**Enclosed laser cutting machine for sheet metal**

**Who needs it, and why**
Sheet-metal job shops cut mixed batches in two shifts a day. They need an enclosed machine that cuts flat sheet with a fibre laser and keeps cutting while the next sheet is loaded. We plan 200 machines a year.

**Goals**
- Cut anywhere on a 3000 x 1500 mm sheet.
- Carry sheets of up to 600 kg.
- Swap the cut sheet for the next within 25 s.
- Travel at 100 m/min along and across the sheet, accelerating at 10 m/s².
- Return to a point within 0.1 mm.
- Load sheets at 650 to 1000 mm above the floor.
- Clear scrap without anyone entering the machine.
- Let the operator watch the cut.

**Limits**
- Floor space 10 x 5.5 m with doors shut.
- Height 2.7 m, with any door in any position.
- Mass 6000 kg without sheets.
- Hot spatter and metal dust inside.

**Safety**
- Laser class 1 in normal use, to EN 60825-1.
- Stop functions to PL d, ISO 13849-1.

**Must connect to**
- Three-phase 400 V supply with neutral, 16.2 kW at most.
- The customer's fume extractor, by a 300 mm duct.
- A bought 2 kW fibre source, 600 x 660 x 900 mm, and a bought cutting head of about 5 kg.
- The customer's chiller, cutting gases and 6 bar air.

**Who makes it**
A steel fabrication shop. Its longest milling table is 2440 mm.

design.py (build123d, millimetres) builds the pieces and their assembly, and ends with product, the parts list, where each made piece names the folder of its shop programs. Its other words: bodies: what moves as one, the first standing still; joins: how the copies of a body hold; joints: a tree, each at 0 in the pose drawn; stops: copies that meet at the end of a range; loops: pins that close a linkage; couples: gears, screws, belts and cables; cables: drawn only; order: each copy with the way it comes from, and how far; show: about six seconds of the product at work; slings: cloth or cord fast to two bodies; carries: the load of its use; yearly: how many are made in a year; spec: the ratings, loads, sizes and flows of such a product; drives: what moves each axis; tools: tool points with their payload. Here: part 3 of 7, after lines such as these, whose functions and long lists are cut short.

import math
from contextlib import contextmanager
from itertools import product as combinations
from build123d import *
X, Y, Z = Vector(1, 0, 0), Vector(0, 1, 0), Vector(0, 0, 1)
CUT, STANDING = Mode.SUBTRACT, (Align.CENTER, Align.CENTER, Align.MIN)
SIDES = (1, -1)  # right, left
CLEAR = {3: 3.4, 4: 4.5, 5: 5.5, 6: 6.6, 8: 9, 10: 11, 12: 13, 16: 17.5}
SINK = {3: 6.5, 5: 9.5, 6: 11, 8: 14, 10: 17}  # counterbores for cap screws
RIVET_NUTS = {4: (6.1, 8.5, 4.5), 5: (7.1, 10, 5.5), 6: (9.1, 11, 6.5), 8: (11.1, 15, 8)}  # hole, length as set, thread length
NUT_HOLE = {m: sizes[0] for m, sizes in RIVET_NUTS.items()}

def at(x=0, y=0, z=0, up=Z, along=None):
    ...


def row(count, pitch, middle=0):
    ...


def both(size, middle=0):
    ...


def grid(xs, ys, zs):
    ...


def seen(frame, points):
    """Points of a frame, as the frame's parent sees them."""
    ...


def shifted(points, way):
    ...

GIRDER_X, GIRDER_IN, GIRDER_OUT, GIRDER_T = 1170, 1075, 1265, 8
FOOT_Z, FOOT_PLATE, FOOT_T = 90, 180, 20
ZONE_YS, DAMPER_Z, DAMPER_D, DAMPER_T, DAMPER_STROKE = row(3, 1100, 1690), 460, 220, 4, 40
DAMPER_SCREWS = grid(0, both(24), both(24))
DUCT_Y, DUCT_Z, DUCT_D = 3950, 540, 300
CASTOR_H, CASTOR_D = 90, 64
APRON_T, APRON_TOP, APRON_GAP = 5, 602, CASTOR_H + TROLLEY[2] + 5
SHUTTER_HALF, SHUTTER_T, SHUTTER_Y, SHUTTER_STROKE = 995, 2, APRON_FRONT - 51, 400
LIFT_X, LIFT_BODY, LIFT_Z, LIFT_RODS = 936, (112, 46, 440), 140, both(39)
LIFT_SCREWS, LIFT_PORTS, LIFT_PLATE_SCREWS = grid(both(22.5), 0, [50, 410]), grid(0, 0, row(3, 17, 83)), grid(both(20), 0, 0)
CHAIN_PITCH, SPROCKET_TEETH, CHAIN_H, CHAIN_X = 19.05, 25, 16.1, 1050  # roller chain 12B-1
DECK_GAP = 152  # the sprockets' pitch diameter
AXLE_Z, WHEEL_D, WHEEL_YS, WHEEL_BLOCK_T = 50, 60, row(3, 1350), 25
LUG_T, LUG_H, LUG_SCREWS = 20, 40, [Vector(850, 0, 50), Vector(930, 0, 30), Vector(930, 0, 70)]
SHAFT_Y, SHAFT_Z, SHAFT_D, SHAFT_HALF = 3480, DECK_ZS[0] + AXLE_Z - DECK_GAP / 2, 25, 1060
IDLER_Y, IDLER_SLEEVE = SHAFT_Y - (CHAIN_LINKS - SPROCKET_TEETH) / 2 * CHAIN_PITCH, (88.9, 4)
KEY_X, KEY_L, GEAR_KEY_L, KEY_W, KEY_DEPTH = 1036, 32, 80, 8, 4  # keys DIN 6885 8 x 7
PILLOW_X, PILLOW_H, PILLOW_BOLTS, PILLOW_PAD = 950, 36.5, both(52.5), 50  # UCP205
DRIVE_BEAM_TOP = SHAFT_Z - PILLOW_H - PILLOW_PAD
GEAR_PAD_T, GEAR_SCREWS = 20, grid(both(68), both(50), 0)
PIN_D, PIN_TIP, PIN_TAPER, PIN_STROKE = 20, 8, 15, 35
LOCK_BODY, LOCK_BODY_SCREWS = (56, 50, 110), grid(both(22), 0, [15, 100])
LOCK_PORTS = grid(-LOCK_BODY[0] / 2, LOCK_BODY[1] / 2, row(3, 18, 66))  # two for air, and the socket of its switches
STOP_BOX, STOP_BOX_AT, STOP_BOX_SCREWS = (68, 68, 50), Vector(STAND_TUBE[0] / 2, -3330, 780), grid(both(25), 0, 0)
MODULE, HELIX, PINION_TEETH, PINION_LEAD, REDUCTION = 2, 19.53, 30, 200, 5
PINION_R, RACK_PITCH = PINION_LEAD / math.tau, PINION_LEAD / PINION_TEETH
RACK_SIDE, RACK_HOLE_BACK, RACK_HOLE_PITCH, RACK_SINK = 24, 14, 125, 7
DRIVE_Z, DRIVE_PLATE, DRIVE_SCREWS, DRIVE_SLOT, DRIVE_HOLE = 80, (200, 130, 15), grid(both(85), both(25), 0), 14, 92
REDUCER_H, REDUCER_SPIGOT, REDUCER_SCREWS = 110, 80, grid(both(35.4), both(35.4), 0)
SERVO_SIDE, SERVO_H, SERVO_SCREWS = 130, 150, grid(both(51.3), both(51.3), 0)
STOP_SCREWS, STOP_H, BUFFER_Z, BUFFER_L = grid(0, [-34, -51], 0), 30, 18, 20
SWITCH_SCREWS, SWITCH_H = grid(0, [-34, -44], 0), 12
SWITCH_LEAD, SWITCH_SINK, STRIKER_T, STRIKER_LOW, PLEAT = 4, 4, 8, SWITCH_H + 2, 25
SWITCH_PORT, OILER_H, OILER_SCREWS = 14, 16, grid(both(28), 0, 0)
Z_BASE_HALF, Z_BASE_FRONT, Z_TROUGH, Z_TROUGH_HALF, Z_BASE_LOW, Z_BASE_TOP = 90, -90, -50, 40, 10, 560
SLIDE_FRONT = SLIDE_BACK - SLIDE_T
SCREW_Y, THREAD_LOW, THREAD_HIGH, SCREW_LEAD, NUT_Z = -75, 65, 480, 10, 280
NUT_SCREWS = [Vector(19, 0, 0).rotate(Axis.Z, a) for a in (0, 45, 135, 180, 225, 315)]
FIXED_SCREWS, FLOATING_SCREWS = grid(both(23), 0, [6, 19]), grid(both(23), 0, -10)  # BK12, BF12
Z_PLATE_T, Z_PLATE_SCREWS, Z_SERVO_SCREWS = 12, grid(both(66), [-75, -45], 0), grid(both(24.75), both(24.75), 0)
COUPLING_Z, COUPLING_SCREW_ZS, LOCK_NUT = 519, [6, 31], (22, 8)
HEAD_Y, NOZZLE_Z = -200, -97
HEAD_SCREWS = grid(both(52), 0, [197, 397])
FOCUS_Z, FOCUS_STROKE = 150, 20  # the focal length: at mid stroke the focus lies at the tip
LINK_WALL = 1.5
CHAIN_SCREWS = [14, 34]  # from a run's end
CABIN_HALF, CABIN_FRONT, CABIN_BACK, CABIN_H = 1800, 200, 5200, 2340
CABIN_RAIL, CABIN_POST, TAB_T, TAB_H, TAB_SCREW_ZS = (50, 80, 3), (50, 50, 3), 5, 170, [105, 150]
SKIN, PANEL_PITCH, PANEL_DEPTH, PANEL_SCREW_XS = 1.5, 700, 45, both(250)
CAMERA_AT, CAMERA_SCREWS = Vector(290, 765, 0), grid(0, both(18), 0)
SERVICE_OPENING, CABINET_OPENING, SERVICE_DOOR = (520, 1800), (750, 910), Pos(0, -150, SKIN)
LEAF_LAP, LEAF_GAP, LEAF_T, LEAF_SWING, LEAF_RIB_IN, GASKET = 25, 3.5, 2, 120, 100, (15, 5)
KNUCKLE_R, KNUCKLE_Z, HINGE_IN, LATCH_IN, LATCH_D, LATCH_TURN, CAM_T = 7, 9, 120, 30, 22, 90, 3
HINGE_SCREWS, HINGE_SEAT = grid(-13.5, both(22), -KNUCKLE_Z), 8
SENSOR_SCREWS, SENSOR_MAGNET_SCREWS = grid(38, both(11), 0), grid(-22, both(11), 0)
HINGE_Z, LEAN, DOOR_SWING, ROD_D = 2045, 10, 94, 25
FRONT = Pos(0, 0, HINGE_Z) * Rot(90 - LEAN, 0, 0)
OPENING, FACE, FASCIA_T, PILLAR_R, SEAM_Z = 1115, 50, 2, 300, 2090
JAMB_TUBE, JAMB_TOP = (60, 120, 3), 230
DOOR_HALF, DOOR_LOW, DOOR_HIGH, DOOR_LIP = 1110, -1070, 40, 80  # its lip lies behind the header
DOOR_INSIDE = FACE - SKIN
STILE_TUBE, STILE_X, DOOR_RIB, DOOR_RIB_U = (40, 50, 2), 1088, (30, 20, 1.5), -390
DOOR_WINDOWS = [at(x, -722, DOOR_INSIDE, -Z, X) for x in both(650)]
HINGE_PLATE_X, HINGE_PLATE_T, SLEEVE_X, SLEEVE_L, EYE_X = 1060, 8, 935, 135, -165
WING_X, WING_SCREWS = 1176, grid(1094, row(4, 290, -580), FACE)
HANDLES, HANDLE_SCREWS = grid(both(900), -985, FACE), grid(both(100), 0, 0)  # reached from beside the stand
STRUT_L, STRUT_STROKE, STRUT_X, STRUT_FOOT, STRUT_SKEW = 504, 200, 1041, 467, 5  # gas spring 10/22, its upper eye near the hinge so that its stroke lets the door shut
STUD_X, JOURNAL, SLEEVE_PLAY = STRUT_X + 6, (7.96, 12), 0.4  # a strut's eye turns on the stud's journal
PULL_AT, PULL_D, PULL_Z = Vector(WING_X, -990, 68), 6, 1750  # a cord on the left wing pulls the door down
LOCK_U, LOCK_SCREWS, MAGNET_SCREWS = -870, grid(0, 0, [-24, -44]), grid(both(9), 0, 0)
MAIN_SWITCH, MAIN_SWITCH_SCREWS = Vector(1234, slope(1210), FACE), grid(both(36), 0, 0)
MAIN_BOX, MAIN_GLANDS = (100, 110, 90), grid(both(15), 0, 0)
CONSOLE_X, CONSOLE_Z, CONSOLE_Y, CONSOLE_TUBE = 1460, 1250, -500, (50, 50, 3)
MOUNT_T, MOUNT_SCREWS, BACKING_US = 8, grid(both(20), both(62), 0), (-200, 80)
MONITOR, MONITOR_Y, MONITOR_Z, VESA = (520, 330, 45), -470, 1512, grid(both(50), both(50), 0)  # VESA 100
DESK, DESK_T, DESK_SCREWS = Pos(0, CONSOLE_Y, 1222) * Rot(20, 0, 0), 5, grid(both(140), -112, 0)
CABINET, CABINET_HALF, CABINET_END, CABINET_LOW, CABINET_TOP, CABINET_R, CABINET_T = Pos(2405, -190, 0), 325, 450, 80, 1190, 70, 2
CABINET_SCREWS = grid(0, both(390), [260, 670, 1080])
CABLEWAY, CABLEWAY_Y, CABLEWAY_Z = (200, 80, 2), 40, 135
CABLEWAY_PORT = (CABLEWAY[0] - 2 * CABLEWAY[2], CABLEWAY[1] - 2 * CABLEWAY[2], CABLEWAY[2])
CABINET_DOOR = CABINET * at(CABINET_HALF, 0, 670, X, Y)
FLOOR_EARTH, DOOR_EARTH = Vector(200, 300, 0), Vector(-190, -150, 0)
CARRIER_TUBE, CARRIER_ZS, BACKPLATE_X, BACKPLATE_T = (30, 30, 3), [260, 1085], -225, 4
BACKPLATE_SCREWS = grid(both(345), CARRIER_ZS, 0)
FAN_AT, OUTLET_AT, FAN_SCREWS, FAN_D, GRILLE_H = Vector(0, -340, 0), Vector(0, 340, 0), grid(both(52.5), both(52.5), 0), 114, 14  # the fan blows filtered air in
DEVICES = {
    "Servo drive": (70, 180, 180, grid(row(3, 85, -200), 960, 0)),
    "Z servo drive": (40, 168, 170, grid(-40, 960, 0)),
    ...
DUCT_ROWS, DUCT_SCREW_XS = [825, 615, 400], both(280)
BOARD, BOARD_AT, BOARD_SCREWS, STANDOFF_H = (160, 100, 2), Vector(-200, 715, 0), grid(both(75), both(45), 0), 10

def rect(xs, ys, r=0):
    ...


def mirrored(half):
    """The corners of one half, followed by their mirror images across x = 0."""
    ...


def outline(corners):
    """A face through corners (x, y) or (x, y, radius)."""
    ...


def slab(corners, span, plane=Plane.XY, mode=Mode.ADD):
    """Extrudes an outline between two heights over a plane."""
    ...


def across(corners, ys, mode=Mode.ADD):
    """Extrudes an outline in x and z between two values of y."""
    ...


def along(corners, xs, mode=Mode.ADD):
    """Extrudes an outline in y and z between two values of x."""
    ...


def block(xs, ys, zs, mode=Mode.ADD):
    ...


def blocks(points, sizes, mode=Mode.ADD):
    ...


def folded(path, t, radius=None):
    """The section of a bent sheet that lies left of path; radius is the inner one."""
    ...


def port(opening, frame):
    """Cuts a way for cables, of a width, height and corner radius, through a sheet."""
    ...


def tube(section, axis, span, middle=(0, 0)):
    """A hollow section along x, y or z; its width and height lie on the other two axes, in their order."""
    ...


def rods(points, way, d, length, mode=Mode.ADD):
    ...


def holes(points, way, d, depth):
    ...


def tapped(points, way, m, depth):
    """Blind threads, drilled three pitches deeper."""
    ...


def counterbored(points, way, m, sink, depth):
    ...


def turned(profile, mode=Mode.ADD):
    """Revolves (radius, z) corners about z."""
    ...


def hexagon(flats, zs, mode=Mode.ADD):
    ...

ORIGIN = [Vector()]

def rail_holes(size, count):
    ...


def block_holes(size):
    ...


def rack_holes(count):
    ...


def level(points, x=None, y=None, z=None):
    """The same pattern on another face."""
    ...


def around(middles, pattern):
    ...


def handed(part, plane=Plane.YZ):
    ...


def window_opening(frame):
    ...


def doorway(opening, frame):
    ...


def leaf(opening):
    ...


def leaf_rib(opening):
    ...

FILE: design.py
# ---------------------------------------------------------------- door
def make_door_skin():
    with BuildPart() as skin:
        slab(rect(both(DOOR_HALF), (DOOR_LOW, DOOR_LIP), 3), (DOOR_INSIDE, FACE))
        for frame in DOOR_WINDOWS:
            window_opening(frame)
        holes([Vector(s * p.X, p.Y, p.Z) for s in SIDES for p in WING_SCREWS], -Z, CLEAR[4] + 0.3, SKIN)
        holes(around(HANDLES, HANDLE_SCREWS), -Z, CLEAR[8], SKIN)
    return skin.part


def make_right_door_stile():
    w, d, wall = STILE_TUBE
    with BuildPart() as stile:
        tube(STILE_TUBE, "y", (DOOR_LOW, -30), (STILE_X, DOOR_INSIDE - d / 2))
        holes(level(WING_SCREWS, z=DOOR_INSIDE), -Z, NUT_HOLE[4], wall)
        holes(shifted(MAGNET_SCREWS, Vector(STILE_X, LOCK_U, DOOR_INSIDE - d)), Z, NUT_HOLE[4], wall)
    return stile.part


def make_left_door_stile():
    return handed(make_right_door_stile())


def make_door_rail():
    with BuildPart() as rail:
        tube(STILE_TUBE, "x", both(STILE_X - STILE_TUBE[0] / 2))
    return rail.part


def make_door_cross_rib():
    with BuildPart() as rib:
        tube(DOOR_RIB, "x", both(STILE_X - STILE_TUBE[0] / 2))
    return rib.part


def make_door_upper_rib():
    with BuildPart() as rib:
        tube(DOOR_RIB, "y", (DOOR_RIB_U + DOOR_RIB[0] / 2, DOOR_HIGH - DOOR_RIB[0]))
    return rib.part


def make_door_lower_rib():
    with BuildPart() as rib:
        tube(DOOR_RIB, "y", (DOOR_LOW + STILE_TUBE[0], DOOR_RIB_U - DOOR_RIB[0] / 2))
    return rib.part


def make_hinge_plate():
    rib_u, rib_n = DOOR_HIGH - DOOR_RIB[0], DOOR_INSIDE - DOOR_RIB[1]
    with BuildPart() as plate:
        along([(rib_u, DOOR_INSIDE), (-210, DOOR_INSIDE), (-210, 0, 10), (-180, -32, 10), (28, -28, 20), (28, rib_n), (rib_u, rib_n)], both(HINGE_PLATE_T / 2))
        holes(grid(-HINGE_PLATE_T / 2, 0, 0), X, 35.4, HINGE_PLATE_T)
    return plate.part


def make_door_cheek():
    """Above the wing, it and the jamb make a slit too deep for light to pass"""
    with BuildPart() as cheek:
        along([(DOOR_LIP, DOOR_INSIDE), (-130, DOOR_INSIDE), (-130, -25, 8), (DOOR_LIP, -25, 8)], (-1, 1))
        holes(grid(-1, 0, 0), X, ROD_D + 2, 2)
    return cheek.part


def make_hinge_eye():
    rib_u, rib_n = DOOR_HIGH - DOOR_RIB[0], DOOR_INSIDE - DOOR_RIB[1]
    with BuildPart() as eye:
        along([(rib_u, DOOR_INSIDE), (-90, DOOR_INSIDE), (-90, rib_n + 8), (-20, -30, 25), (30, -30, 25), (30, rib_n), (rib_u, rib_n)], both(HINGE_PLATE_T / 2))
        holes(grid(-HINGE_PLATE_T / 2, 0, 0), X, ROD_D + 0.5, HINGE_PLATE_T)
    return eye.part


def make_hinge_sleeve():
    bore = (ROD_D + SLEEVE_PLAY) / 2
    with BuildPart() as sleeve:
        turned([(bore, 0), (17, 0), (17.5, 0.5), (17.5, SLEEVE_L - 0.5), (17, SLEEVE_L), (bore, SLEEVE_L)])
    return sleeve.part


def make_hinge_rod():
    with BuildPart() as rod:
        rods(grid(-OPENING, 0, 0), X, ROD_D, 2 * OPENING)
        for s in SIDES:
            tapped(grid(s * OPENING, 0, 0), X * -s, 10, 25)
    return rod.part


def make_right_door_wing():
    with BuildPart() as wing:
        across(folded([(STILE_X - 8, FACE), (WING_X, FACE), (WING_X, 260)], SKIN), (DOOR_LOW, -90))
        along([(-90, 70), (-130, 260), (DOOR_LOW, 70), (DOOR_LOW, 300), (-90, 300)], (WING_X - SKIN, WING_X), CUT)
        holes(WING_SCREWS, Z, CLEAR[4] + 0.3, SKIN)
    return wing.part


def make_left_door_wing():
    with BuildPart() as wing:
        add(make_right_door_wing())
        holes([PULL_AT], -X, PULL_D + 3, SKIN)
    return handed(wing.part)


# ---------------------------------------------------------------- console and cabinet
def make_notice_plate():
    with BuildPart() as plate:
        slab(rect(both(125), both(170), 4), (0, 2))
    return plate.part


def mount_plate(d, us):
    with BuildPart() as plate:
        slab(rect(both(35), us, 5), (0, MOUNT_T))
        holes(ORIGIN, Z, 30, MOUNT_T)
        holes(MOUNT_SCREWS, Z, d, MOUNT_T)
    return plate.part


def make_arm_flange():
    return mount_plate(CLEAR[8], both(80))


def make_arm_backing():
    return mount_plate(8, BACKING_US)


def make_console_brace():
    """Two of them carry the console from the jamb to the pillar's side"""
    with BuildPart() as brace:
        tube(STILE_TUBE, "x", (OPENING + JAMB_TUBE[0], CABIN_HALF))
    return brace.part


def make_console_arm():
    w, h, wall = CONSOLE_TUBE
    with BuildPart() as arm:
        tube(CONSOLE_TUBE, "y", (CONSOLE_Y, 0), (0, CONSOLE_Z))
        split(bisect_by=Plane(FRONT).offset(FACE + SKIN + MOUNT_T))
        holes(grid(0, MONITOR_Y + w / 2, CONSOLE_Z + h / 2), -Z, 24, wall)  # way for the monitor's cable
    return arm.part


def make_console_post():
    with BuildPart() as post:
        tube(CONSOLE_TUBE, "z", (CONSOLE_Z + CONSOLE_TUBE[1] / 2, MONITOR_Z + 50))
    return post.part


def make_monitor_plate():
    with BuildPart() as plate:
        slab(rect(both(62), both(62), 6), (0, 3))
        holes(VESA, Z, CLEAR[4], 3)
    return plate.part


def make_keyboard_tray():
    path = [tuple(p)[1:] for p in seen(DESK, [Vector(0, -200, 30), Vector(0, -200, 0), Vector()])]
    with BuildPart() as tray:
        along(folded(path + [(CONSOLE_Y, 1335)], DESK_T), both(200))
        holes(seen(DESK, DESK_SCREWS), Plane(DESK).z_dir, CLEAR[4], DESK_T)
    return tray.part


def make_cabinet_shell():
    y, top = CABINET_END - CABINET_T, CABINET_TOP - CABINET_T
    with BuildPart() as shell:
        along(folded([(-y, CABINET_LOW), (-y, top), (y, top), (y, CABINET_LOW)], CABINET_T, CABINET_R - CABINET_T), both(CABINET_HALF))
        holes(grid(100, y, 160), Y, 40.5, CABINET_T)  # mains gland
    return shell.part


def cabinet_side(t):
    y, top, r = CABINET_END - CABINET_T, CABINET_TOP - CABINET_T, CABINET_R - CABINET_T + 0.5
    along([(-y, CABINET_LOW), (y, CABINET_LOW), (y, top, r), (-y, top, r)], (0, t))


def make_cabinet_wall():
    with BuildPart() as wall:
        cabinet_side(CABINET_T)
        holes(CABINET_SCREWS, X, NUT_HOLE[4], CABINET_T)
        port(CABLEWAY_PORT, at(0, CABLEWAY_Y - CABINET.position.Y, CABLEWAY_Z, X, Y))
    return wall.part


def make_cabinet_frame():
    with BuildPart() as frame:
        cabinet_side(SKIN)
        doorway(CABINET_OPENING, at(SKIN, 0, CABINET_DOOR.position.Z, X, Y))
    return frame.part


def make_cabinet_floor():
    with BuildPart() as floor:
        block((CABINET_T - CABINET_HALF, CABINET_HALF - SKIN), both(CABINET_END - CABINET_T), (0, 3))
        holes([FLOOR_EARTH], Z, CLEAR[6], 3)
    return floor.part


def make_cabinet_skid():
    with BuildPart() as skid:
        tube(CABIN_RAIL, "y", both(CABINET_END - 10))
    return skid.part


def make_cabinet_carrier():
    with BuildPart() as carrier:
        tube(CARRIER_TUBE, "y", both(CABINET_END - CABINET_T))
        holes(grid(CARRIER_TUBE[0] / 2, sorted({p.X for p in BACKPLATE_SCREWS}), 0), -X, NUT_HOLE[5], CARRIER_TUBE[2])
    return carrier.part


def make_cableway():
    with BuildPart() as way:
        tube(CABLEWAY, "x", (0, CABINET.position.X - CABINET_HALF - CABIN_HALF + 10))
    return way.part


def make_cabinet_panel():
    with BuildPart() as plate:
        along(mirrored([(412, 190, 4), (412, 1160, 35)]), (0, SKIN))
        holes(CABINET_SCREWS, X, CLEAR[4], SKIN)
    return plate.part


def make_cabinet_door():
    vents = grid(0, [FAN_AT.Y, OUTLET_AT.Y], LEAF_GAP)
    with BuildPart() as plate:
        leaf(CABINET_OPENING)
        holes(vents, Z, FAN_D, LEAF_T)
        holes(around(vents, FAN_SCREWS), Z, CLEAR[4], LEAF_T)
        holes(level([DOOR_EARTH], z=LEAF_GAP), Z, CLEAR[6], LEAF_T)
    return plate.part


def make_cabinet_door_rib():
    return leaf_rib(CABINET_OPENING)


def device_screws(name):
    return around(DEVICES[name][3], grid(0, both(DEVICES[name][1] / 2 + 8), 0))


def make_backplate():
    with BuildPart() as plate:
        slab(rect(both(360), (235, 1110), 5), (-BACKPLATE_T, 0))
        holes(BACKPLATE_SCREWS, -Z, CLEAR[5], BACKPLATE_T)
        holes([p for name in DEVICES for p in device_screws(name)] + grid(DUCT_SCREW_XS, DUCT_ROWS, 0), -Z, 4, BACKPLATE_T)
        holes(shifted(BOARD_SCREWS, BOARD_AT), -Z, 3, BACKPLATE_T)
    return plate.part


def make_terminal_board():
    with BuildPart() as board:
        block(both(BOARD[0] / 2), both(BOARD[1] / 2), (0, BOARD[2]))
        holes(BOARD_SCREWS, Z, 3.2, BOARD[2])
    return board.part


# ---------------------------------------------------------------- bought: fasteners
KEY_FLATS = {3: 2.5, 4: 3, 5: 4, 6: 5, 8: 6, 10: 8}
NUT_SIZES = {4: (7, 3.2), 5: (8, 4.7), 6: (10, 5.2), 8: (13, 6.8), 12: (18, 10.8), 16: (24, 14.8), 20: (30, 18)}  # across flats, height
WASHER_SIZES = {8: (8.4, 16, 1.6), 12: (13, 24, 2.5)}
LUG_MOUTH = Vector(20.5, 0, 3.5)


def shank(m, length, start=0):
    lead = min(0.12 * m, 0.6)
    return [(m / 2, start), (m / 2, lead - length), (m / 2 - lead, -length), (0, -length)]


def ring(bore, d, zs):
    turned(rect((bore / 2, d / 2), zs))


def make_cap_screw(m, length):
    head = {3: 5.5, 4: 7, 5: 8.5, 6: 10, 8: 13, 10: 16}[m] / 2
    with BuildPart() as screw:
        turned([(0, m), (head - 0.09 * m, m), (head, 0.9 * m), (head, 0), *shank(m, length)])
        hexagon(KEY_FLATS[m], (0.45 * m, m), CUT)
    return screw.part


def make_button_screw(m, length):
    head, top = {4: 7.6, 5: 9.5, 6: 10.5, 8: 14, 10: 17.5}[m] / 2, 0.55 * m
    with BuildPart() as screw:
        turned([(0, top), (0.5 * head, top), (head, 0.45 * top, 0.25 * m), (head, 0), *shank(m, length)])
        hexagon(0.6 * m, (0.2 * m, top), CUT)
    return screw.part


def make_countersunk_screw(m, length):
    with BuildPart() as screw:
        turned([(0, 0), (1.12 * m, 0), *shank(m, length, -0.62 * m)])
        hexagon(KEY_FLATS[m] - 1, (-0.44 * m, 0), CUT)
    return screw.part


def make_hexagon_bolt(m, length):
    with BuildPart() as bolt:
        turned([(0, 0), *shank(m, length)])
        hexagon(1.5 * m, (0, 0.625 * m))
    return bolt.part


def make_set_screw(m, length):
    with BuildPart() as screw:
        turned([(0, 0), *shank(m, length)])
        hexagon(m / 2, (-3, 0), CUT)
    return screw.part


def make_pin_washer():
    with BuildPart() as washer:
        ring(4.3, 12, (0, 1))
    return washer.part


def make_nut(m):
    flats, height = NUT_SIZES[m]
    with BuildPart() as nut:
        hexagon(flats, (0, height))
        holes(ORIGIN, Z, m, height)
    return nut.part


def make_washer(m):
    bore, d, t = WASHER_SIZES[m]
    with BuildPart() as washer:
        ring(bore, d, (0, t))
    return washer.part


def make_dowel(d, length):
    with BuildPart() as pin:
        turned([(0, 0), (0.4 * d, 0), (d / 2, 0.1 * d), (d / 2, length - 0.1 * d), (0.4 * d, length), (0, length)])
    return pin.part


SPRING_PIN_D, SPRING_PIN_L, SPRING_PIN_WALL, SPRING_PIN_CHAMFER, SPRING_PIN_SLOT = 6, LUG_H, 1.2, 1.3, 0.72


def make_chain_pin():
    """As fitted, with its slot in the line of the pull."""
    with BuildPart() as pin:
        with Locations((0, 0, -SPRING_PIN_L / 2)):
            Cylinder(SPRING_PIN_D / 2, SPRING_PIN_L)
            chamfer(pin.edges().filter_by(GeomType.CIRCLE), SPRING_PIN_CHAMFER, 0.5 * SPRING_PIN_WALL)
            Cylinder(SPRING_PIN_D / 2 - SPRING_PIN_WALL, SPRING_PIN_L, mode=CUT)
        with Locations((0, -SPRING_PIN_D / 2, -SPRING_PIN_L / 2)):
            Box(SPRING_PIN_SLOT, SPRING_PIN_D, SPRING_PIN_L, mode=CUT)
    return pin.part


def make_rivet_nut(m):
    d, length, thread = RIVET_NUTS[m]
    with BuildPart() as nut:
        turned([(d / 2, 0), (d / 2, -length), (m / 2, -length), (m / 2, thread - length), (0.58 * m, thread - length), (0.58 * m, 0)])
    return nut.part


def make_large_washer():
    with BuildPart() as washer:
        ring(17, 50, (0, 3))
    return washer.part


def make_end_washer():
    bore, d, t = END_WASHER
    with BuildPart() as washer:
        ring(bore, d, (0, t))
    return washer.part


def make_lock_nut():
    with BuildPart() as nut:
        ring(12, LOCK_NUT[0], (0, LOCK_NUT[1]))
        block(both(LOCK_NUT[0] / 2 - 1.5), both(LOCK_NUT[0]), (0, LOCK_NUT[1]), Mode.INTERSECT)
        holes(grid(0, 0, LOCK_NUT[1] / 2), -Y, 4, LOCK_NUT[0])
    return nut.part


def make_earth_lug():
    with BuildPart() as lug:
        slab(rect((-5.5, 12), both(5.5), 5), (0, 2))
        rods([LUG_MOUTH], -X, 6.8, 11)
        holes([LUG_MOUTH], -X, 4.8, 8)
        holes(ORIGIN, Z, 6.4, 2)
    return lug.part


def make_cable_bush():
    with BuildPart() as bush:
        turned([(10, -3), (18, -3), (18, 0), (15.1, 0), (15.1, MOUNT_T), (14.5, MOUNT_T), (14.5, 19), (10, 19)])
    return bush.part


def make_switch_bush(wall):
    r = SWITCH_PORT / 2 + 0.1
    with BuildPart() as bush:
        turned([(2.5, -2), (r + 2, -2), (r + 2, 0), (r, 0), (r, wall), (2.5, wall)])
    return bush.part


def make_port_bush(opening, wall):
    w, h, r = opening
    with BuildPart() as bush:
        for grow, zs, mode in ((4, (-2, 0), Mode.ADD), (0.1, (0, wall), Mode.ADD), (-1.5, (-2, wall), CUT)):
            slab(rect(both(w / 2 + grow), both(h / 2 + grow), r + grow), zs, mode=mode)
    return bush.part


def make_cable_entry_plate():
    """Its membranes close round each cable."""
    w, h, r = CABLEWAY_PORT
    with BuildPart() as plate:
        for grow, zs in ((4, (-2, 0)), (0.1, (0, 8))):
            slab(rect(both(w / 2 + grow), both(h / 2 + grow), r + grow), zs)
        for y, z, d in ENTRIES:
            holes(grid(CABLEWAY_Y - y, z - CABLEWAY_Z, -2), Z, d, 10)
    return plate.part


def make_oil_distributor():
    with BuildPart() as body:
        slab(rect(both(35), both(8), 2), (0, OILER_H))
        holes(OILER_SCREWS, Z, CLEAR[5], OILER_H)
    return body.part


def make_oil_nozzle():
    with BuildPart() as nozzle:
        turned([(0, 14), (1.5, 14), (3, 9), (3, 0), *shank(5, 6)])
        hexagon(9, (0, 9))
    return nozzle.part


def make_key(length):
    with BuildPart() as key:
        with BuildSketch():
            SlotOverall(length, KEY_W)
        extrude(amount=7)
    return key.part


def make_standoff():
    with BuildPart() as post:
        turned([(0, 0), *shank(3, 6)])
        hexagon(5.5, (0, STANDOFF_H))
        holes(grid(0, 0, STANDOFF_H), -Z, 3, 7)
    return post.part


def make_board_post():
    with BuildPart() as post:
        turned([(0, 0), (5, 0), (4.2, -STANDOFF_H), (0, -STANDOFF_H)])
    return post.part

def make_levelling_foot():
    with BuildPart() as foot:
        turned([(0, 0), (60, 0), (60, 12, 3), (22, 28), (10, 28), (10, FOOT_Z + FOOT_T + 20), (0, FOOT_Z + FOOT_T + 20)])
        hexagon(24, (28, 42))
    return foot.part


def make_buffer(d, m, stud_length):
    with BuildPart() as buffer:
        turned([(0, d), (d / 2, d, 2), (d / 2, 0), *shank(m, stud_length)])
    return buffer.part


def make_castor():
    with BuildPart() as fork:
        slab(rect(both(30), both(40), 5), (-3, 0))
        along([(-32, -3), (32, -3), (11, -68, 8), (-11, -68, 8)], both(19))
        block(both(16), both(40), (-CASTOR_H, -3), CUT)
        rods(grid(-19, 0, CASTOR_D / 2 - CASTOR_H), X, 8, 38)
    return fork.part


def make_castor_wheel():
    with BuildPart() as wheel:
        turned([(4.05, -15.8), (8, -15.8), (8, -13), (CASTOR_D / 2, -13, 2), (CASTOR_D / 2, 13, 2), (8, 13), (8, 15.8), (4.05, 15.8)])
    return wheel.part


# ---------------------------------------------------------------- bought: guides and drives
PINION_LOW, PINION_FACE, PINION_HUB = -79, 25, 11  # in the drive's frame
PINION_TOP = PINION_LOW + PINION_FACE + PINION_HUB
PINION_RECESS, PINION_GRIP, END_WASHER = 8.5, 0.02, (10.5, 30, 2.5)  # pressed on a tight key, and held by an end screw
SHAFT_END = PINION_LOW + PINION_RECESS + 0.5
SERVO_FLANGE, ENCODER_H, Z_SERVO_FLANGE = 12, 35, 8


def rail_section(size, play):
    w, n, h = size["w"] / 2 + play, size["waist"] / 2 + play, size["h"]
    return mirrored([(w, -play), (w, 0.45 * h), (n, 0.58 * h), (n, 0.68 * h), (w, 0.8 * h), (w, h + play - 1), (w - 1, h + play)])


def make_rail(size, count):
    with BuildPart() as rail:
        across(rail_section(size, 0), both(count * size["pitch"] / 2))
        counterbored(level(rail_holes(size, count), z=size["h"]), -Z, size["m"], size["sink"], size["h"])
    return rail.part


def make_rail_block(size):
    half, top = size["wide"] / 2, size["top"]
    with BuildPart() as runner:
        across(mirrored([(half, size["gap"]), (half, top - 1), (half - 1, top)]), both(size["steel"] / 2))
        block(both(half - 1), both(size["long"] / 2), (size["gap"], top - 2))  # end caps and wipers
        across(rail_section(size, 0.04), both(size["long"] / 2), CUT)
        holes(level(block_holes(size), z=top), -Z, size["m"], size["deep"])
    return runner.part


def make_rack(count):
    """Its origin lies on the pitch line, in a tooth gap."""
    half, back, lean = count * RACK_HOLE_PITCH / 2, MODULE - RACK_SIDE, math.tan(math.radians(HELIX))
    gaps = row(2 * int(half / RACK_PITCH - 0.5) + 1, RACK_PITCH)
    teeth = [c for y in gaps for c in ((MODULE, y - 2.5), (-1.25 * MODULE, y - 0.75), (-1.25 * MODULE, y + 0.75), (MODULE, y + 2.5))]
    with BuildPart() as rack:
        section = Pos(0, -lean * RACK_SIDE / 2, 0) * outline([(back, half), (back, -half), (MODULE, -half), *teeth, (MODULE, half)])
        extrude(section, amount=RACK_SIDE * math.hypot(1, lean), dir=(0, lean, 1))
        counterbored(level(rack_holes(count), z=RACK_SIDE), -Z, 6, RACK_SINK, RACK_SIDE)
    return rack.part


def toothed(count, flank):
    """The outline of a wheel from one flank, given as (radius, half width); the first tooth points along x."""
    tooth = [Vector(r, -w) for r, w in flank] + [Vector(r, w) for r, w in flank[::-1]]
    return [tuple(p.rotate(Axis.Z, 360 * k / count))[:2] for k in range(count) for p in tooth]


def keyed_bore(d, width, reach, zs, play=0.04):
    holes(grid(0, 0, min(zs)), Z, d + play, abs(zs[1] - zs[0]))
    block((0, reach), both((width + max(play, 0)) / 2), zs, CUT)


def make_pinion():
    twist = math.degrees(math.tan(math.radians(HELIX)) / PINION_R)  # for each millimetre of its face
    middle, top = RACK_SIDE / 2 - DRIVE_Z, PINION_LOW + PINION_FACE
    section = outline(toothed(PINION_TEETH, [(PINION_R - 1.25 * MODULE, 1.9), (PINION_R, 1.5), (PINION_R + MODULE, 0.6)]))
    with BuildPart() as pinion:
        loft([Pos(0, 0, z) * Rot(0, 0, (middle - z) * twist) * section for z in (PINION_LOW, top)], ruled=True)
        rods(grid(0, 0, top), Z, 48, PINION_HUB)
        keyed_bore(25, 8, 15.8, (PINION_LOW, PINION_TOP), -PINION_GRIP)
        holes(grid(0, 0, PINION_LOW), Z, END_WASHER[1] + 3, PINION_RECESS)
    return pinion.part


def octagon(side, corner):
    h = side / 2
    return mirrored([(h - corner, -h), (h, corner - h), (h, h - corner), (h - corner, h)])


def make_reducer_case():
    with BuildPart() as case:
        slab(octagon(115, 10), (0, REDUCER_H - 22))
        slab(octagon(SERVO_SIDE, 6), (REDUCER_H - 22, REDUCER_H))
        rods(ORIGIN, -Z, REDUCER_SPIGOT, 30)
        turned([(0, -30), (15.1, -30), (15.1, 19.9), (40.5, 19.9), (40.5, 45.2), (19.1, 45.2), (19.1, 95.1), (12, 95.1), (12, 104), (55.05, 104), (55.05, REDUCER_H), (0, REDUCER_H)], CUT)
        holes(grid(0, 0, 95.1), Z, 28, 10)
        holes(REDUCER_SCREWS, Z, 8, 16)
        holes(level(SERVO_SCREWS, z=REDUCER_H), -Z, 8, 16)
    return case.part


def make_reducer_output():
    """Shaft, key and planet carrier."""
    with BuildPart() as output:
        turned([(0, SHAFT_END), (12, SHAFT_END), (12.5, SHAFT_END + 0.5), (12.5, PINION_TOP), (15, PINION_TOP), (15, 20), (40, 20), (40, 45), (0, 45)])
        block((8, 15.5), both(4), (SHAFT_END + 2, PINION_TOP))
        holes(grid(0, 0, SHAFT_END), Z, 10, 22)  # centre hole DIN 332 D M10
    return output.part


def make_reducer_input():
    """Sun gear and clamp hub."""
    with BuildPart() as hub:
        rods(grid(0, 0, 45.3), Z, 38, 49.7)
        keyed_bore(22, 6, 13.8, (54, 95))
    return hub.part


def make_servo_stator():
    with BuildPart() as stator:
        slab(octagon(SERVO_SIDE, 6), (0, SERVO_FLANGE))
        slab(octagon(SERVO_SIDE, 39), (SERVO_FLANGE, SERVO_H))
        rods(ORIGIN, -Z, 110, 5)
        rods(grid(0, SERVO_SIDE / 2, 110), Y, 30, 22)  # power socket
        holes(grid(0, 0, -5), Z, 22.1, SERVO_H + 5)
        holes(grid(0, 0, 39.9), Z, 71, 70.2)
        holes(SERVO_SCREWS, Z, CLEAR[8], SERVO_FLANGE)
    return stator.part


def make_servo_rotor():
    with BuildPart() as rotor:
        turned([(0, -55), (10.5, -55), (11, -54.5), (11, 40), (35, 40), (35, 110), (11, 110), (11, SERVO_H), (5, SERVO_H), (5, SERVO_H + 15), (0, SERVO_H + 15)])
        block((7, 13.5), both(3), (-52, -18))
    return rotor.part


def make_servo_encoder():
    with BuildPart() as encoder:
        turned([(0, 16), (5.5, 16), (5.5, 0.5), (12, 0.5), (12, 0), (42, 0), (42, ENCODER_H, 5), (0, ENCODER_H)])
        rods(grid(0, 38, 18), Y, 20, 24)  # signal socket
    return encoder.part


def make_z_servo_stator():
    with BuildPart() as stator:
        slab(octagon(60, 1), (0, Z_SERVO_FLANGE))
        slab(octagon(60, 18), (Z_SERVO_FLANGE, 88))
        rods(ORIGIN, -Z, 50, 3)
        block((28, 42), both(10), (62, 84))  # power socket
        holes(grid(0, 0, -3), Z, 14.1, 91)
        holes(grid(0, 0, 19.9), Z, 31, 50.2)
        holes(Z_SERVO_SCREWS, Z, CLEAR[5], Z_SERVO_FLANGE)
    return stator.part


def make_z_servo_rotor():
    with BuildPart() as rotor:
        turned([(0, -30), (6.5, -30), (7, -29.5), (7, 20), (15, 20), (15, 70), (7, 70), (7, 88), (4, 88), (4, 134), (0, 134)])
        block(both(7), (-7, -6), (-30, -12), CUT)  # flat for the set screw
    return rotor.part


def make_z_servo_brake():
    with BuildPart() as brake:
        slab(octagon(60, 18), (88, 124))
        holes(grid(0, 0, 88), Z, 8.2, 36)
        holes(grid(0, 0, 88), Z, 16, 1)
    return brake.part


def make_z_servo_encoder():
    with BuildPart() as encoder:
        turned([(0, 135), (4.5, 135), (4.5, 124), (26, 124), (26, 150, 3), (0, 150)])
        block((22, 38), both(8), (128, 144))  # signal socket
    return encoder.part


def make_ball_screw():
    top = COUPLING_Z + 15
    with BuildPart() as screw:
        turned([(0, THREAD_LOW - 18), (5, THREAD_LOW - 18), (5, THREAD_LOW), (8, THREAD_LOW), (8, THREAD_HIGH), (6, THREAD_HIGH), (6, COUPLING_Z), (5, COUPLING_Z), (5, top), (0, top)])
        block(both(5), (-5, -4), (COUPLING_Z + 2, top), CUT)
    return screw.part


def make_ball_nut():
    with BuildPart() as nut:
        turned([(8.05, -10), (24, -10), (24, 0), (14, 0), (14, 46.5), (13.5, 47), (8.05, 47)])
        block(both(24), both(20), (-10, 47), Mode.INTERSECT)
        holes(NUT_SCREWS, -Z, CLEAR[5], 10)
    return nut.part


def screw_support(screws, zs, bore):
    foot = Z_TROUGH - SCREW_Y
    with BuildPart() as housing:
        slab(mirrored([(30, foot), (30, -7.5), (17, -7.5), (17, -18)]), zs)
        holes(grid(0, 0, zs[0]), Z, bore, zs[1] - zs[0])
        holes(grid(0, 0, zs[0] + 4), Z, bore + 4, zs[1] - zs[0] - 8)
        holes(level(screws, y=foot), -Y, CLEAR[6], foot + 7.5)
    return housing.part


def support_race(journal, d, zs):
    low, high = zs
    with BuildPart() as race:
        ring(journal + 0.02, d, zs)
        ring(journal + 0.02, d + 4, (low + 4.05, high - 4.05))
    return race.part


def make_fixed_support():
    return screw_support(FIXED_SCREWS, (0, 25), 22.1)


def make_fixed_support_race():
    return support_race(12, 22, (0, 25))


def make_floating_support():
    return screw_support(FLOATING_SCREWS, (-20, 0), 16.1)


def make_floating_support_race():
    return support_race(10, 16, (-20, 0))


def make_stop_ring():
    with BuildPart() as buffer:
        ring(17, 28, (0, BUFFER_L))
        holes(ORIGIN, Z, 23, 1)
    return buffer.part


def make_coupling():
    with BuildPart() as coupling:
        turned([(5.02, 0), (15, 0), (15, 14), (13.5, 14), (13.5, 23), (15, 23), (15, 37), (7.02, 37), (7.02, 22), (5.02, 22)])
        holes(grid(0, 0, COUPLING_SCREW_ZS), -Y, 4, 15)
    return coupling.part


def make_limit_switch():
    with BuildPart() as switch:
        block(both(9), (-50, 0), (0, SWITCH_H))
        holes(grid(0, -10, SWITCH_H), -Z, 12, 0.3)  # sensing face
        counterbored(level(SWITCH_SCREWS, z=SWITCH_H), -Z, 3, SWITCH_SINK, SWITCH_H)
    return switch.part


def make_pallet_switch():
    with BuildPart() as switch:
        turned([(0, -48), (5, -48), (5, -40), (9, -40), (9, 5), (8, 5), (8, 10), (0, 10)])
        hexagon(24, (0, 4))
    return switch.part


def make_pillow_block():
    with BuildPart() as housing:
        slab(rect(both(19), both(70), 11), (-PILLOW_H, 15 - PILLOW_H))
        along([(-38, 8 - PILLOW_H), (38, 8 - PILLOW_H), (34.5, 0), (-34.5, 0)], both(13.5))
        rods(grid(-13.5, 0, 0), X, 69, 27)
        rods(ORIGIN, Z, 6, 41)  # grease nipple
        holes(grid(-13.5, 0, 0), X, 33.8, 27)
        holes(grid(-5.05, 0, 0), X, 42.1, 10.1)
        holes(grid(0, PILLOW_BOLTS, -PILLOW_H), Z, CLEAR[12], 15)
    return housing.part


def make_pillow_block_race():
    with BuildPart() as race:
        rods(grid(-14.3, 0, 0), X, 33.7, 34.1)
        rods(grid(-5, 0, 0), X, 42, 10)
        holes(grid(-14.3, 0, 0), X, SHAFT_D + 0.04, 34.1)
    return race.part


GEAR_H, GEAR_FOOT_T = SHAFT_Z - DRIVE_BEAM_TOP - GEAR_PAD_T, 12


def make_gear_motor():
    """Worm gear case, motor, brake and fan cowl."""
    worm = 63
    with BuildPart() as unit:
        slab(rect(both(80), both(62), 5), (-GEAR_H, GEAR_FOOT_T - GEAR_H))
        along(rect(both(62), (-GEAR_H, worm + 45), 15), both(52))
        with Locations(at(0, 62, worm, Y)):
            add(revolve(Plane.XZ * outline([(0, 0), (45, 0), (45, 35), (70, 35), (70, 50), (76, 50), (76, 210), (80, 210), (80, 350, 15), (0, 350)]), axis=Axis.Z, mode=Mode.PRIVATE))
        block((70, 120), (140, 230), both(45, worm))  # terminal box
        holes(grid(-52, 0, 0), X, 45.1, 104)
        holes(grid(-15.1, 0, 0), X, 101, 30.2)
        holes(level(GEAR_SCREWS, z=-GEAR_H), Z, CLEAR[8], GEAR_FOOT_T)
    return unit.part


def make_worm_wheel():
    with BuildPart() as wheel:
        turned([(0, -56), (22.5, -56), (22.5, -15), (50, -15), (50, 15), (22.5, 15), (22.5, 56), (0, 56)])
        keyed_bore(SHAFT_D, 8, 15.8, both(56))
    return wheel.part


def sprocket_rim():
    r = DECK_GAP / 2
    slab(toothed(SPROCKET_TEETH, [(r - 7, 6), (r - 3, 3.4), (r + 4, 1)]), both(5.5))


def make_sprocket():
    with BuildPart() as sprocket:
        sprocket_rim()
        rods(grid(0, 0, 5.5), Z, 60, 29.5)
        keyed_bore(SHAFT_D, 8, 15.8, (-5.5, 35))
        holes(grid(0, 0, 20), X, 8, 30)
    return sprocket.part


def make_idler():
    with BuildPart() as idler:
        sprocket_rim()
        rods(grid(0, 0, -7), Z, 50, 14)
        holes(grid(0, 0, -7), Z, 24.1, 14)
        holes(grid(0, 0, -4.05), Z, 32.1, 8.1)
    return idler.part


def make_idler_race():
    with BuildPart() as race:
        ring(16.2, 24, both(9))
        ring(16.2, 32, both(4))
    return race.part


def make_roller_chain():
    span, r = SHAFT_Y - IDLER_Y, DECK_GAP / 2
    wrap = [(k + 0.5) * 360 / SPROCKET_TEETH for k in range(SPROCKET_TEETH // 2)]
    with BuildPart() as chain:
        with BuildSketch():
            SlotCenterToCenter(span, 2 * r + CHAIN_H, rotation=90)
            SlotCenterToCenter(span, 2 * r - CHAIN_H, rotation=90, mode=CUT)
        extrude(amount=9.7, both=True)
        blocks(ORIGIN, (3 * r, span + 3 * r, 11.7), CUT)
        rods([Vector(r, 0, -6).rotate(Axis.Z, e * a) + Y * (e * span / 2) for e in SIDES for a in wrap], Z, 12.07, 12)
    return chain.part


def make_track_roller():
    with BuildPart() as wheel:
        turned([(12.55, 2), (36, 2), (36, 6), (34, 9), (WHEEL_D / 2, 9), (WHEEL_D / 2, 31), (WHEEL_D / 2 - 1, 32), (12.55, 32)])
    return wheel.part


def make_roller_stud():
    with BuildPart() as pin:
        turned([(0, 35), (17, 35), (17, 32.1), (12.5, 32.1), (12.5, 1.9), (17, 1.9), (17, 0), *shank(20, WHEEL_BLOCK_T - 1)])
        hexagon(10, (27, 35), CUT)
    return pin.part


CYLINDER_L, CYLINDER_PORTS, DAMPER_OPEN = 82, [18, 64], GIRDER_IN - DAMPER_STROKE  # the plates stand on the open side of the wall


def make_damper_cylinder():
    with BuildPart() as barrel:
        along(rect(both(32), both(32), 5), (0, CYLINDER_L))
        holes(grid(15, 0, 0), X, 40, DAMPER_STROKE + 15)
        holes(ORIGIN, X, 16.1, 15)
        holes(DAMPER_SCREWS, X, CLEAR[6], CYLINDER_L)
        holes(grid(CYLINDER_PORTS, 0, 32), -Z, 8.8, 8)  # ports G1/8
    return barrel.part


def make_damper_piston():
    tip = DAMPER_OPEN - GIRDER_OUT
    with BuildPart() as piston:
        rods(grid(15, 0, 0), X, 39.9, 15)
        rods(grid(tip, 0, 0), X, 16, 15 - tip)
        holes(grid(tip, 0, 0), X, 8, 16)
    return piston.part


def make_lock_cylinder():
    w, d, h = LOCK_BODY
    with BuildPart() as barrel:
        slab(rect(both(w / 2), (0, d), 4), (0, h))
        holes(grid(0, d / 2, 0), Z, PIN_D, h / 2)  # the pin's bush
        holes(grid(0, d / 2, h / 2 - 12), Z, 40, PIN_STROKE + 12)
        holes(LOCK_BODY_SCREWS, Y, CLEAR[6], d)
        holes(LOCK_PORTS, X, 8.8, 5)
    return barrel.part


def make_lock_pin():
    r, piston = PIN_D / 2 - 0.02, LOCK_BODY[2] / 2 + PIN_STROKE - 12
    with BuildPart() as pin:
        turned([(0, 0), (PIN_TIP / 2, 0), (r, PIN_TAPER), (r, piston), (19.95, piston), (19.95, piston + 12), (0, piston + 12)])
    return pin.part


LIFT_PLATE_T = 12
LIFT_TOP = APRON_TOP - SHUTTER_T - LIFT_Z


def make_shutter_cylinder():
    w, d, h = LIFT_BODY
    with BuildPart() as barrel:
        slab(rect(both(w / 2), (-d, 0), 3), (0, h))
        holes(grid(LIFT_RODS, -d / 2, 0), Z, 20.1, h)
        holes(grid(0, -d / 2, 15), Z, 32, SHUTTER_STROKE + 12)
        holes(grid(0, -d / 2, 15), Z, 16.1, h)
        counterbored(level(LIFT_SCREWS, y=-d), Y, 6, 6.5, d)
        holes(LIFT_PORTS, -Y, 8.8, 5)  # two ports G1/8, and the socket of its switch
    return barrel.part


def make_shutter_piston():
    w, d, _ = LIFT_BODY
    with BuildPart() as piston:
        slab(rect(both(w / 2 - 1), both(d / 2 - 1), 3), (LIFT_TOP - LIFT_PLATE_T, LIFT_TOP))
        rods(grid(LIFT_RODS, 0, LIFT_TOP), -Z, 20, LIFT_TOP + 60)
        rods(grid(0, 0, LIFT_TOP), -Z, 16, LIFT_TOP - 15)
        rods(grid(0, 0, 15), Z, 31.9, 12)
        holes(level(LIFT_PLATE_SCREWS, z=LIFT_TOP), -Z, 6, LIFT_PLATE_T)
    return piston.part


# ---------------------------------------------------------------- bought: bellows and cable chains
def make_bellows(size, ends):
    half, low, high, folds = size["half"], size["low"], size["high"], 2 * size["pleats"]

    def fold(k):
        w, h = half + PLEAT * (k % 2), high + PLEAT * (k % 2)
        return Plane.XZ.offset(-ends[0] - (ends[1] - ends[0]) * k / folds) * outline(mirrored([(w + 1, h + 1), (w + 1, low), (w, low), (w, h)]))

    with BuildPart() as bellows:
        add(Solid.make_loft([fold(k).face().outer_wire() for k in range(folds + 1)], ruled=True))
    return bellows.part


def make_cable_chain(size, fixed_outside):
    """The loop's centre is the origin; the fixed run lies at -y, the moving one at +y."""
    w, h, r, pitch = size["w"], size["h"], size["r"], size["pitch"]
    lengths, bend = {-1: size["fixed"], 1: size["moving"]}, math.pi * r

    def band(inset, mode):
        with BuildSketch(mode=Mode.PRIVATE) as side:
            Circle(r + h / 2 - inset)
            Circle(r - h / 2 + inset, mode=CUT)
            Rectangle(2 * r, 4 * r, align=(Align.MIN, Align.CENTER), mode=CUT)
            for s, length in lengths.items():
                add(outline(rect((0, length), both(h / 2 - inset, s * r))))
        extrude(side.sketch, amount=w / 2 - inset, both=True, mode=mode)

    def link(s):  # s runs along the chain from the start of the loop
        turn = min(max(s, 0), bend)
        return Rot(0, 0, -math.degrees(turn / r)) * Pos(turn - s, -r, 0)

    starts = [75 - lengths[-1] + k * pitch for k in range(int((sum(lengths.values()) + bend - 150) / pitch) + 1)]
    with BuildPart() as chain:
        band(0, Mode.ADD)
        band(LINK_WALL, CUT)
        with Locations(*[link(s) for s in starts]):
            Box(0.45 * pitch, h + 10, w - 16, mode=CUT)  # between the cross bars
            Cylinder(h / 7, w, mode=CUT)  # pivots
        for s, length in lengths.items():
            way = Y * (-s if fixed_outside and s < 0 else s)
            middles = grid([length - d for d in CHAIN_SCREWS], s * r, 0)
            holes(middles, -way, CLEAR[5], h)
            holes(middles, way, 12, h)
    return chain.part


# ---------------------------------------------------------------- bought: cutting head
HEAD_BACK, HEAD_LUG_T, HEAD_LOW, HEAD_TOP, CARTRIDGE_ZS = SLIDE_FRONT - HEAD_Y, 10, 105, 420, (108, 128)


def make_head_body():
    with BuildPart() as body:
        slab(mirrored([(45, HEAD_BACK), (45, -38), (28, -55)]), (HEAD_LOW, HEAD_TOP))
        for z in sorted({p.Z for p in HEAD_SCREWS}):
            across(rect(both(62), both(14, z), 8), (HEAD_BACK - HEAD_LUG_T, HEAD_BACK))
        block(both(24), (-58, -55), (215, HEAD_TOP - 10))  # lid of the focus drive
        rods(grid(both(14), -55, FOCUS_Z + 20), -Y, 16, 4)  # centring screws
        rods(grid(-28, [10, 38], HEAD_TOP) + grid(28, 10, HEAD_TOP), Z, 12, 18)  # water in and out, cutting gas
        rods(grid(28, 38, HEAD_TOP), Z, 18, 16)  # control socket
        holes(grid(0, 0, HEAD_LOW), Z, 34, HEAD_TOP)
        holes(grid(0, 0, FOCUS_Z - 18), Z, 48.1, FOCUS_STROKE + 16)
        holes(grid(0, 0, 312), Z, 38, 8)  # collimator seat
        block(both(26), (-55, 26), CARTRIDGE_ZS, CUT)
        holes(level(HEAD_SCREWS, y=HEAD_BACK), -Y, CLEAR[6], HEAD_LUG_T)
    return body.part


def make_fibre_socket():
    with BuildPart() as socket:
        turned([(6, 0), (20, 0), (20, 30), (24, 30), (24, 62), (21, 65), (14, 65), (14, 125), (9, 135), (6, 135)])
    return socket.part


def make_lens(d, t):
    with BuildPart() as lens:
        turned([(0, -t / 2), (d / 2, -t / 2), (d / 2, t / 2), (0, t / 2)])
    return lens.part


def make_focus_carrier():
    with BuildPart() as carrier:
        ring(34, 48, both(8))
        holes(grid(0, 0, -4), Z, 38, 8)
    return carrier.part


def make_glass_cartridge():
    low, high = CARTRIDGE_ZS
    with BuildPart() as drawer:
        block(both(25.95), (-55, 26), (low, high - 0.1))
        block(both(28), (-61, -55), (low - 3, high + 3))
        rods(grid(both(18), -61, (low + high) / 2), -Y, 12, 8)  # thumb screws
        holes(grid(0, 0, low), Z, 30, high - low)
        holes(grid(0, 0, (low + high) / 2 - 2), Z, 37, 4)
    return drawer.part


def make_sensor_cone():
    with BuildPart() as cone:
        turned([(17, HEAD_LOW), (42, HEAD_LOW), (42, 82), (36, 78), (22, 44), (22, 32), (8, 32)])
    return cone.part


def make_ceramic_ring():
    with BuildPart() as insulator:
        turned([(8, 32), (16, 32), (16, 24), (14, 17), (5.5, 17), (5.5, 24)])
    return insulator.part


def make_nozzle():
    """Body 28, thread M11."""
    with BuildPart() as nozzle:
        turned([(0.75, 0), (2.5, 0), (14, 13), (14, 17), (5.5, 17), (5.5, 22), (4, 22), (0.75, 2)])
    return nozzle.part


# ---------------------------------------------------------------- bought: door, console, cabinet, services
STRUT_BODY, STRUT_PISTON = (24, 277), 8


def strut_eye(z, way):
    along(rect(both(8), (z - 8 * way, z + 24 * way), 7.9), both(5))
    holes(grid(-5, 0, z), X, 8.1, 10)


def make_strut_tube():
    low, high = STRUT_BODY
    with BuildPart() as barrel:
        turned([(0, low - 2), (11, low - 2, 3), (11, high, 2), (5.05, high), (5.05, high - 20), (9.5, high - 20), (9.5, low + 20), (0, low + 20)])
        strut_eye(0, 1)
    return barrel.part


def make_strut_rod():
    piston = STRUT_BODY[1] - 20
    with BuildPart() as rod:
        turned([(0, piston - STRUT_PISTON), (9.45, piston - STRUT_PISTON), (9.45, piston), (5, piston), (5, STRUT_L - 20), (0, STRUT_L - 20)])
        strut_eye(STRUT_L, -1)
    return rod.part


def make_locking_tube():
    """Drawn in line with the barrel; when the door is fully open, its spring tips it on to the barrel's end."""
    low, high = STRUT_BODY[1] + 4, STRUT_L - 24
    with BuildPart() as sleeve:
        turned([(12.5, low), (14, low), (14, high), (5, high), (5, high - 2.5), (12.5, high - 2.5)])
    return sleeve.part


def make_rod_collar():
    with BuildPart() as collar:
        rods(grid(-8, 0, 0), X, 40, 16)
        holes(grid(-8, 0, 0), X, ROD_D + 0.04, 16)
        holes(ORIGIN, -Z, 8, 20)
    return collar.part


def make_door_handle():
    half = HANDLE_SCREWS[0].X
    with BuildPart() as handle:
        across(folded([(10 - half, 0), (10 - half, 38), (half - 10, 38), (half - 10, 0)], 20, 10), both(11))
        holes(grid(both(half), 0, 0), Z, 8, 18)
    return handle.part


def make_door_switch():
    with BuildPart() as switch:
        slab(rect((-25, 0), both(18), 2), (-54, -15))
        holes(LOCK_SCREWS, -X, CLEAR[4], 25)
    return switch.part


def make_door_magnet():
    with BuildPart() as magnet:
        slab(rect(both(15), both(18), 2), (-8, 0))
        holes(MAGNET_SCREWS, -Z, CLEAR[4], 8)
    return magnet.part


def make_blow_gun():
    with BuildPart() as gun:
        along([(-32, -26, 5), (18, -26, 5), (34, -120, 5), (12, -126, 5), (-2, -58, 5), (-32, -58, 5)], both(12))
        rods(grid(0, -24, -26), Z, 10, 190)
    return gun.part


def make_gasket(opening):
    (w, h), (wide, t) = opening, GASKET
    with BuildPart() as gasket:
        for grow, mode in ((4 + wide, Mode.ADD), (4, CUT)):
            slab(rect(both(w / 2 + grow), both(h / 2 + grow), grow + 4), (LEAF_GAP - t, LEAF_GAP), mode=mode)
    return gasket.part


def make_hinge_foot():
    """Its lug stops the flap; the origin lies on the pin."""
    lug = Vector(20, 0).rotate(Axis.Z, LEAF_SWING)
    with BuildPart() as foot:
        across([(0, 0), (lug.X, lug.Y), (-20, lug.Y, 3), (-20, -KNUCKLE_Z), (0, -KNUCKLE_Z)], both(30))
        rods(grid(0, -30, 0), Y, 2 * KNUCKLE_R, 60)
        holes(grid(0, -15.1, 0), Y, 2 * KNUCKLE_R + 0.6, 30.2)
        rods(grid(0, -30, 0), Y, 8, 60)
        holes(HINGE_SCREWS, Z, CLEAR[5], HINGE_SEAT)
        holes(shifted(HINGE_SCREWS, Z * HINGE_SEAT), Z, SINK[5], 20)
    return foot.part


def make_hinge_flap():
    with BuildPart() as flap:
        rods(grid(0, -15, 0), Y, 2 * KNUCKLE_R, 30)
        block((0, 35), both(15), (LEAF_GAP + LEAF_T - KNUCKLE_Z, 0))
        holes(grid(0, -15, 0), Y, 8.1, 30)
    return flap.part


CAM_Z = -LEAF_T - LEAF_GAP - SKIN  # from the leaf's outer face to the wall's inner one


def make_latch_housing():
    with BuildPart() as housing:
        turned([(6.05, CAM_Z + 0.1), (LATCH_D / 2, CAM_Z + 0.1), (LATCH_D / 2, 0), (14, 0), (14, 4, 1), (6.05, 4)])
    return housing.part


def make_latch_knob():
    with BuildPart() as knob:
        turned([(0, CAM_Z), (6, CAM_Z), (6, 4.05), (12, 4.05), (12, 24, 2), (0, 24)])
        slab(rect(both(28), both(5), 4), (10, 23))
        block(both(4), both(4), (CAM_Z - CAM_T + 0.2, CAM_Z))
        holes(grid(0, 0, CAM_Z - CAM_T), Z, 6, 14)
        block(both(4), both(1), (20, 24), CUT)  # keyway
    return knob.part


def make_latch_nut():
    with BuildPart() as nut:
        hexagon(27, (-4, 0))
        holes(ORIGIN, -Z, LATCH_D, 4)
    return nut.part


def make_latch_cam():
    """Its tail opens the latch from inside."""
    with BuildPart() as cam:
        slab(rect(both(LATCH_IN + 15), both(9), 6), (CAM_Z - CAM_T, CAM_Z))
        block(both(4.05), both(4.05), (CAM_Z - CAM_T, CAM_Z), CUT)
        for s in SIDES:  # ramps draw the door onto its gasket
            along([(s * 2, CAM_Z), (s * 9, CAM_Z), (s * 9, CAM_Z - 2)], (LATCH_IN - 10, LATCH_IN + 15), CUT)
    return cam.part


def make_service_switch():
    with BuildPart() as switch:
        across([(48, -SKIN), (5, -SKIN), (5, -10), (-37, -10), (-37, -22), (48, -22)], both(18))
        holes(level(SENSOR_SCREWS, z=-SKIN), -Z, 4, 12)
    return switch.part


def make_service_magnet():
    with BuildPart() as magnet:
        slab(rect((-37, -7), both(18), 2), (LEAF_GAP - 10, LEAF_GAP))
        holes(level(SENSOR_MAGNET_SCREWS, z=LEAF_GAP), -Z, 4, 9)
    return magnet.part


def make_duct_collar():
    with BuildPart() as collar:
        turned([(DUCT_D / 2, 0), (DUCT_D / 2 + 20, 0), (DUCT_D / 2 + 20, 3), (DUCT_D / 2 + 3, 3), (DUCT_D / 2 + 3, 20), (DUCT_D / 2, 20)])
    return collar.part


def make_camera():
    with BuildPart() as camera:
        rods(ORIGIN, -Z, 56, 10)
        rods(ORIGIN, -Z, 16, 70)
        rods(grid(-50, 0, -85), X, 50, 110)
        holes(grid(-50, 0, -85), X, 36, 4)
        holes(CAMERA_SCREWS, -Z, 5, 9)
    return camera.part


def make_main_switch():
    with BuildPart() as switch:
        slab(rect(both(42), both(45), 5), (0, 6))
        rods(ORIGIN, Z, 52, 14)
        slab(rect(both(7), both(30), 5), (14, 34))
        rods(ORIGIN, -Z, 48, 70)
        holes(MAIN_SWITCH_SCREWS, Z, CLEAR[4], 6)
    return switch.part


def make_main_switch_box():
    """Shuts the switch's terminals in; its glands grip both cables."""
    w, h, d = MAIN_BOX
    with BuildPart() as box:
        slab(rect(both(w / 2), both(h / 2), 8), (-d, 0))
        slab(rect(both(w / 2 - 3), both(h / 2 - 3), 5), (3 - d, 0), mode=CUT)
        blocks(grid(both(w / 2 - 11), 0, -d / 2), (18, 12, d))
        holes(MAIN_SWITCH_SCREWS, -Z, 4, 12)
        rods(level(MAIN_GLANDS, z=-d), -Z, 27, 22)
        holes(level(MAIN_GLANDS, z=3 - d), -Z, 16, 25)
    return box.part


def make_stop_button():
    with BuildPart() as button:
        turned([(0, 32), (20, 30, 6), (20, 18), (10, 16), (10, 8), (15, 8), (15, 0), (11, 0), (11, -18), (0, -18)])
    return button.part


def make_stop_contacts():
    with BuildPart() as contacts:
        block(both(15), both(20), (-48, 0))
        holes(ORIGIN, -Z, 22, 20)
    return contacts.part


def make_stop_box():
    """With its contact blocks."""
    w, h, d = STOP_BOX
    with BuildPart() as box:
        slab(rect(both(w / 2), both(h / 2), 6), (0, d))
        holes(grid(0, 0, d), -Z, 22, 20)
        counterbored(level(STOP_BOX_SCREWS, z=d), -Z, 5, d - 5, d)
    return box.part


def make_exchange_button():
    with BuildPart() as button:
        turned([(0, 10), (11, 10, 1), (11, 8), (15, 8, 1), (15, 0), (11, 0), (11, -18), (0, -18)])
    return button.part


def make_monitor():
    w, h, d = MONITOR
    with BuildPart() as case:
        slab(rect(both(w / 2), both(h / 2), 8), (15, d))
        slab(rect(both(w / 2 - 60), both(h / 2 - 40), 20), (0, 15))
        block(both(w / 2 - 20), both(h / 2 - 20), (d - 4, d), CUT)
        holes(VESA, Z, 4, 10)
    return case.part


def make_monitor_screen():
    w, h, d = MONITOR
    with BuildPart() as screen:
        block(both(w / 2 - 21.5), both(h / 2 - 21.5), (d - 4, d - 2))
    return screen.part


def make_keyboard():
    with BuildPart() as keyboard:
        slab(rect(both(190), (-187, -37), 6), (0, 16))
        blocks(grid(row(18, 19.05), row(6, 19.05, -112), 18), (15, 15, 6))
        holes(DESK_SCREWS, Z, 4, 12)
    return keyboard.part


def make_pendant():
    with BuildPart() as pendant:
        slab(rect(both(30), both(42), 10), (0, 24))
        rods(grid(row(3, 16), row(4, 17), 24), Z, 11, 2)
    return pendant.part


def make_device(name):
    w, h, d, _ = DEVICES[name]
    with BuildPart() as device:
        block(both(w / 2), both(h / 2), (0, d))
        slab(rect(both(min(w / 2, 20)), both(h / 2 + 15), 3), (0, 2))
        if name.endswith("row"):
            blocks(grid(row(int(w / 18) - 1, 18), 0, d), (1, h, 16), CUT)
        else:  # terminals below, display above
            block(both(w / 2 - 4), (4 - h / 2, 24 - h / 2), (d - 8, d), CUT)
            block(both(w / 2 - 4), (h / 2 - 26, h / 2 - 10), (d - 1, d), CUT)
        holes(grid(0, both(h / 2 + 8), 0), Z, CLEAR[4], 2)
    return device.part


def make_wire_duct():
    with BuildPart() as duct:
        along(folded([(20, 60), (20, 0), (-20, 0), (-20, 60)][::-1], 2), both(330))
        blocks(grid(row(26, 25), 0, 40), (12, 44, 56), CUT)
        holes(grid(DUCT_SCREW_XS, 0, 0), Z, CLEAR[4], 2)
    return duct.part


def make_cabinet_fan():
    with BuildPart() as fan:
        slab(rect(both(60), both(60), 5), (-38, 0))
        holes(ORIGIN, -Z, FAN_D, 38)
        rods(ORIGIN, -Z, 50, 38)
        with Locations(*[Rot(0, 0, 360 * k / 7) * Pos(41, 0, -19) * Rot(35, 0, 0) for k in range(7)]):
            Box(36, 2, 30)
        holes(FAN_SCREWS, -Z, 4, 12)
    return fan.part
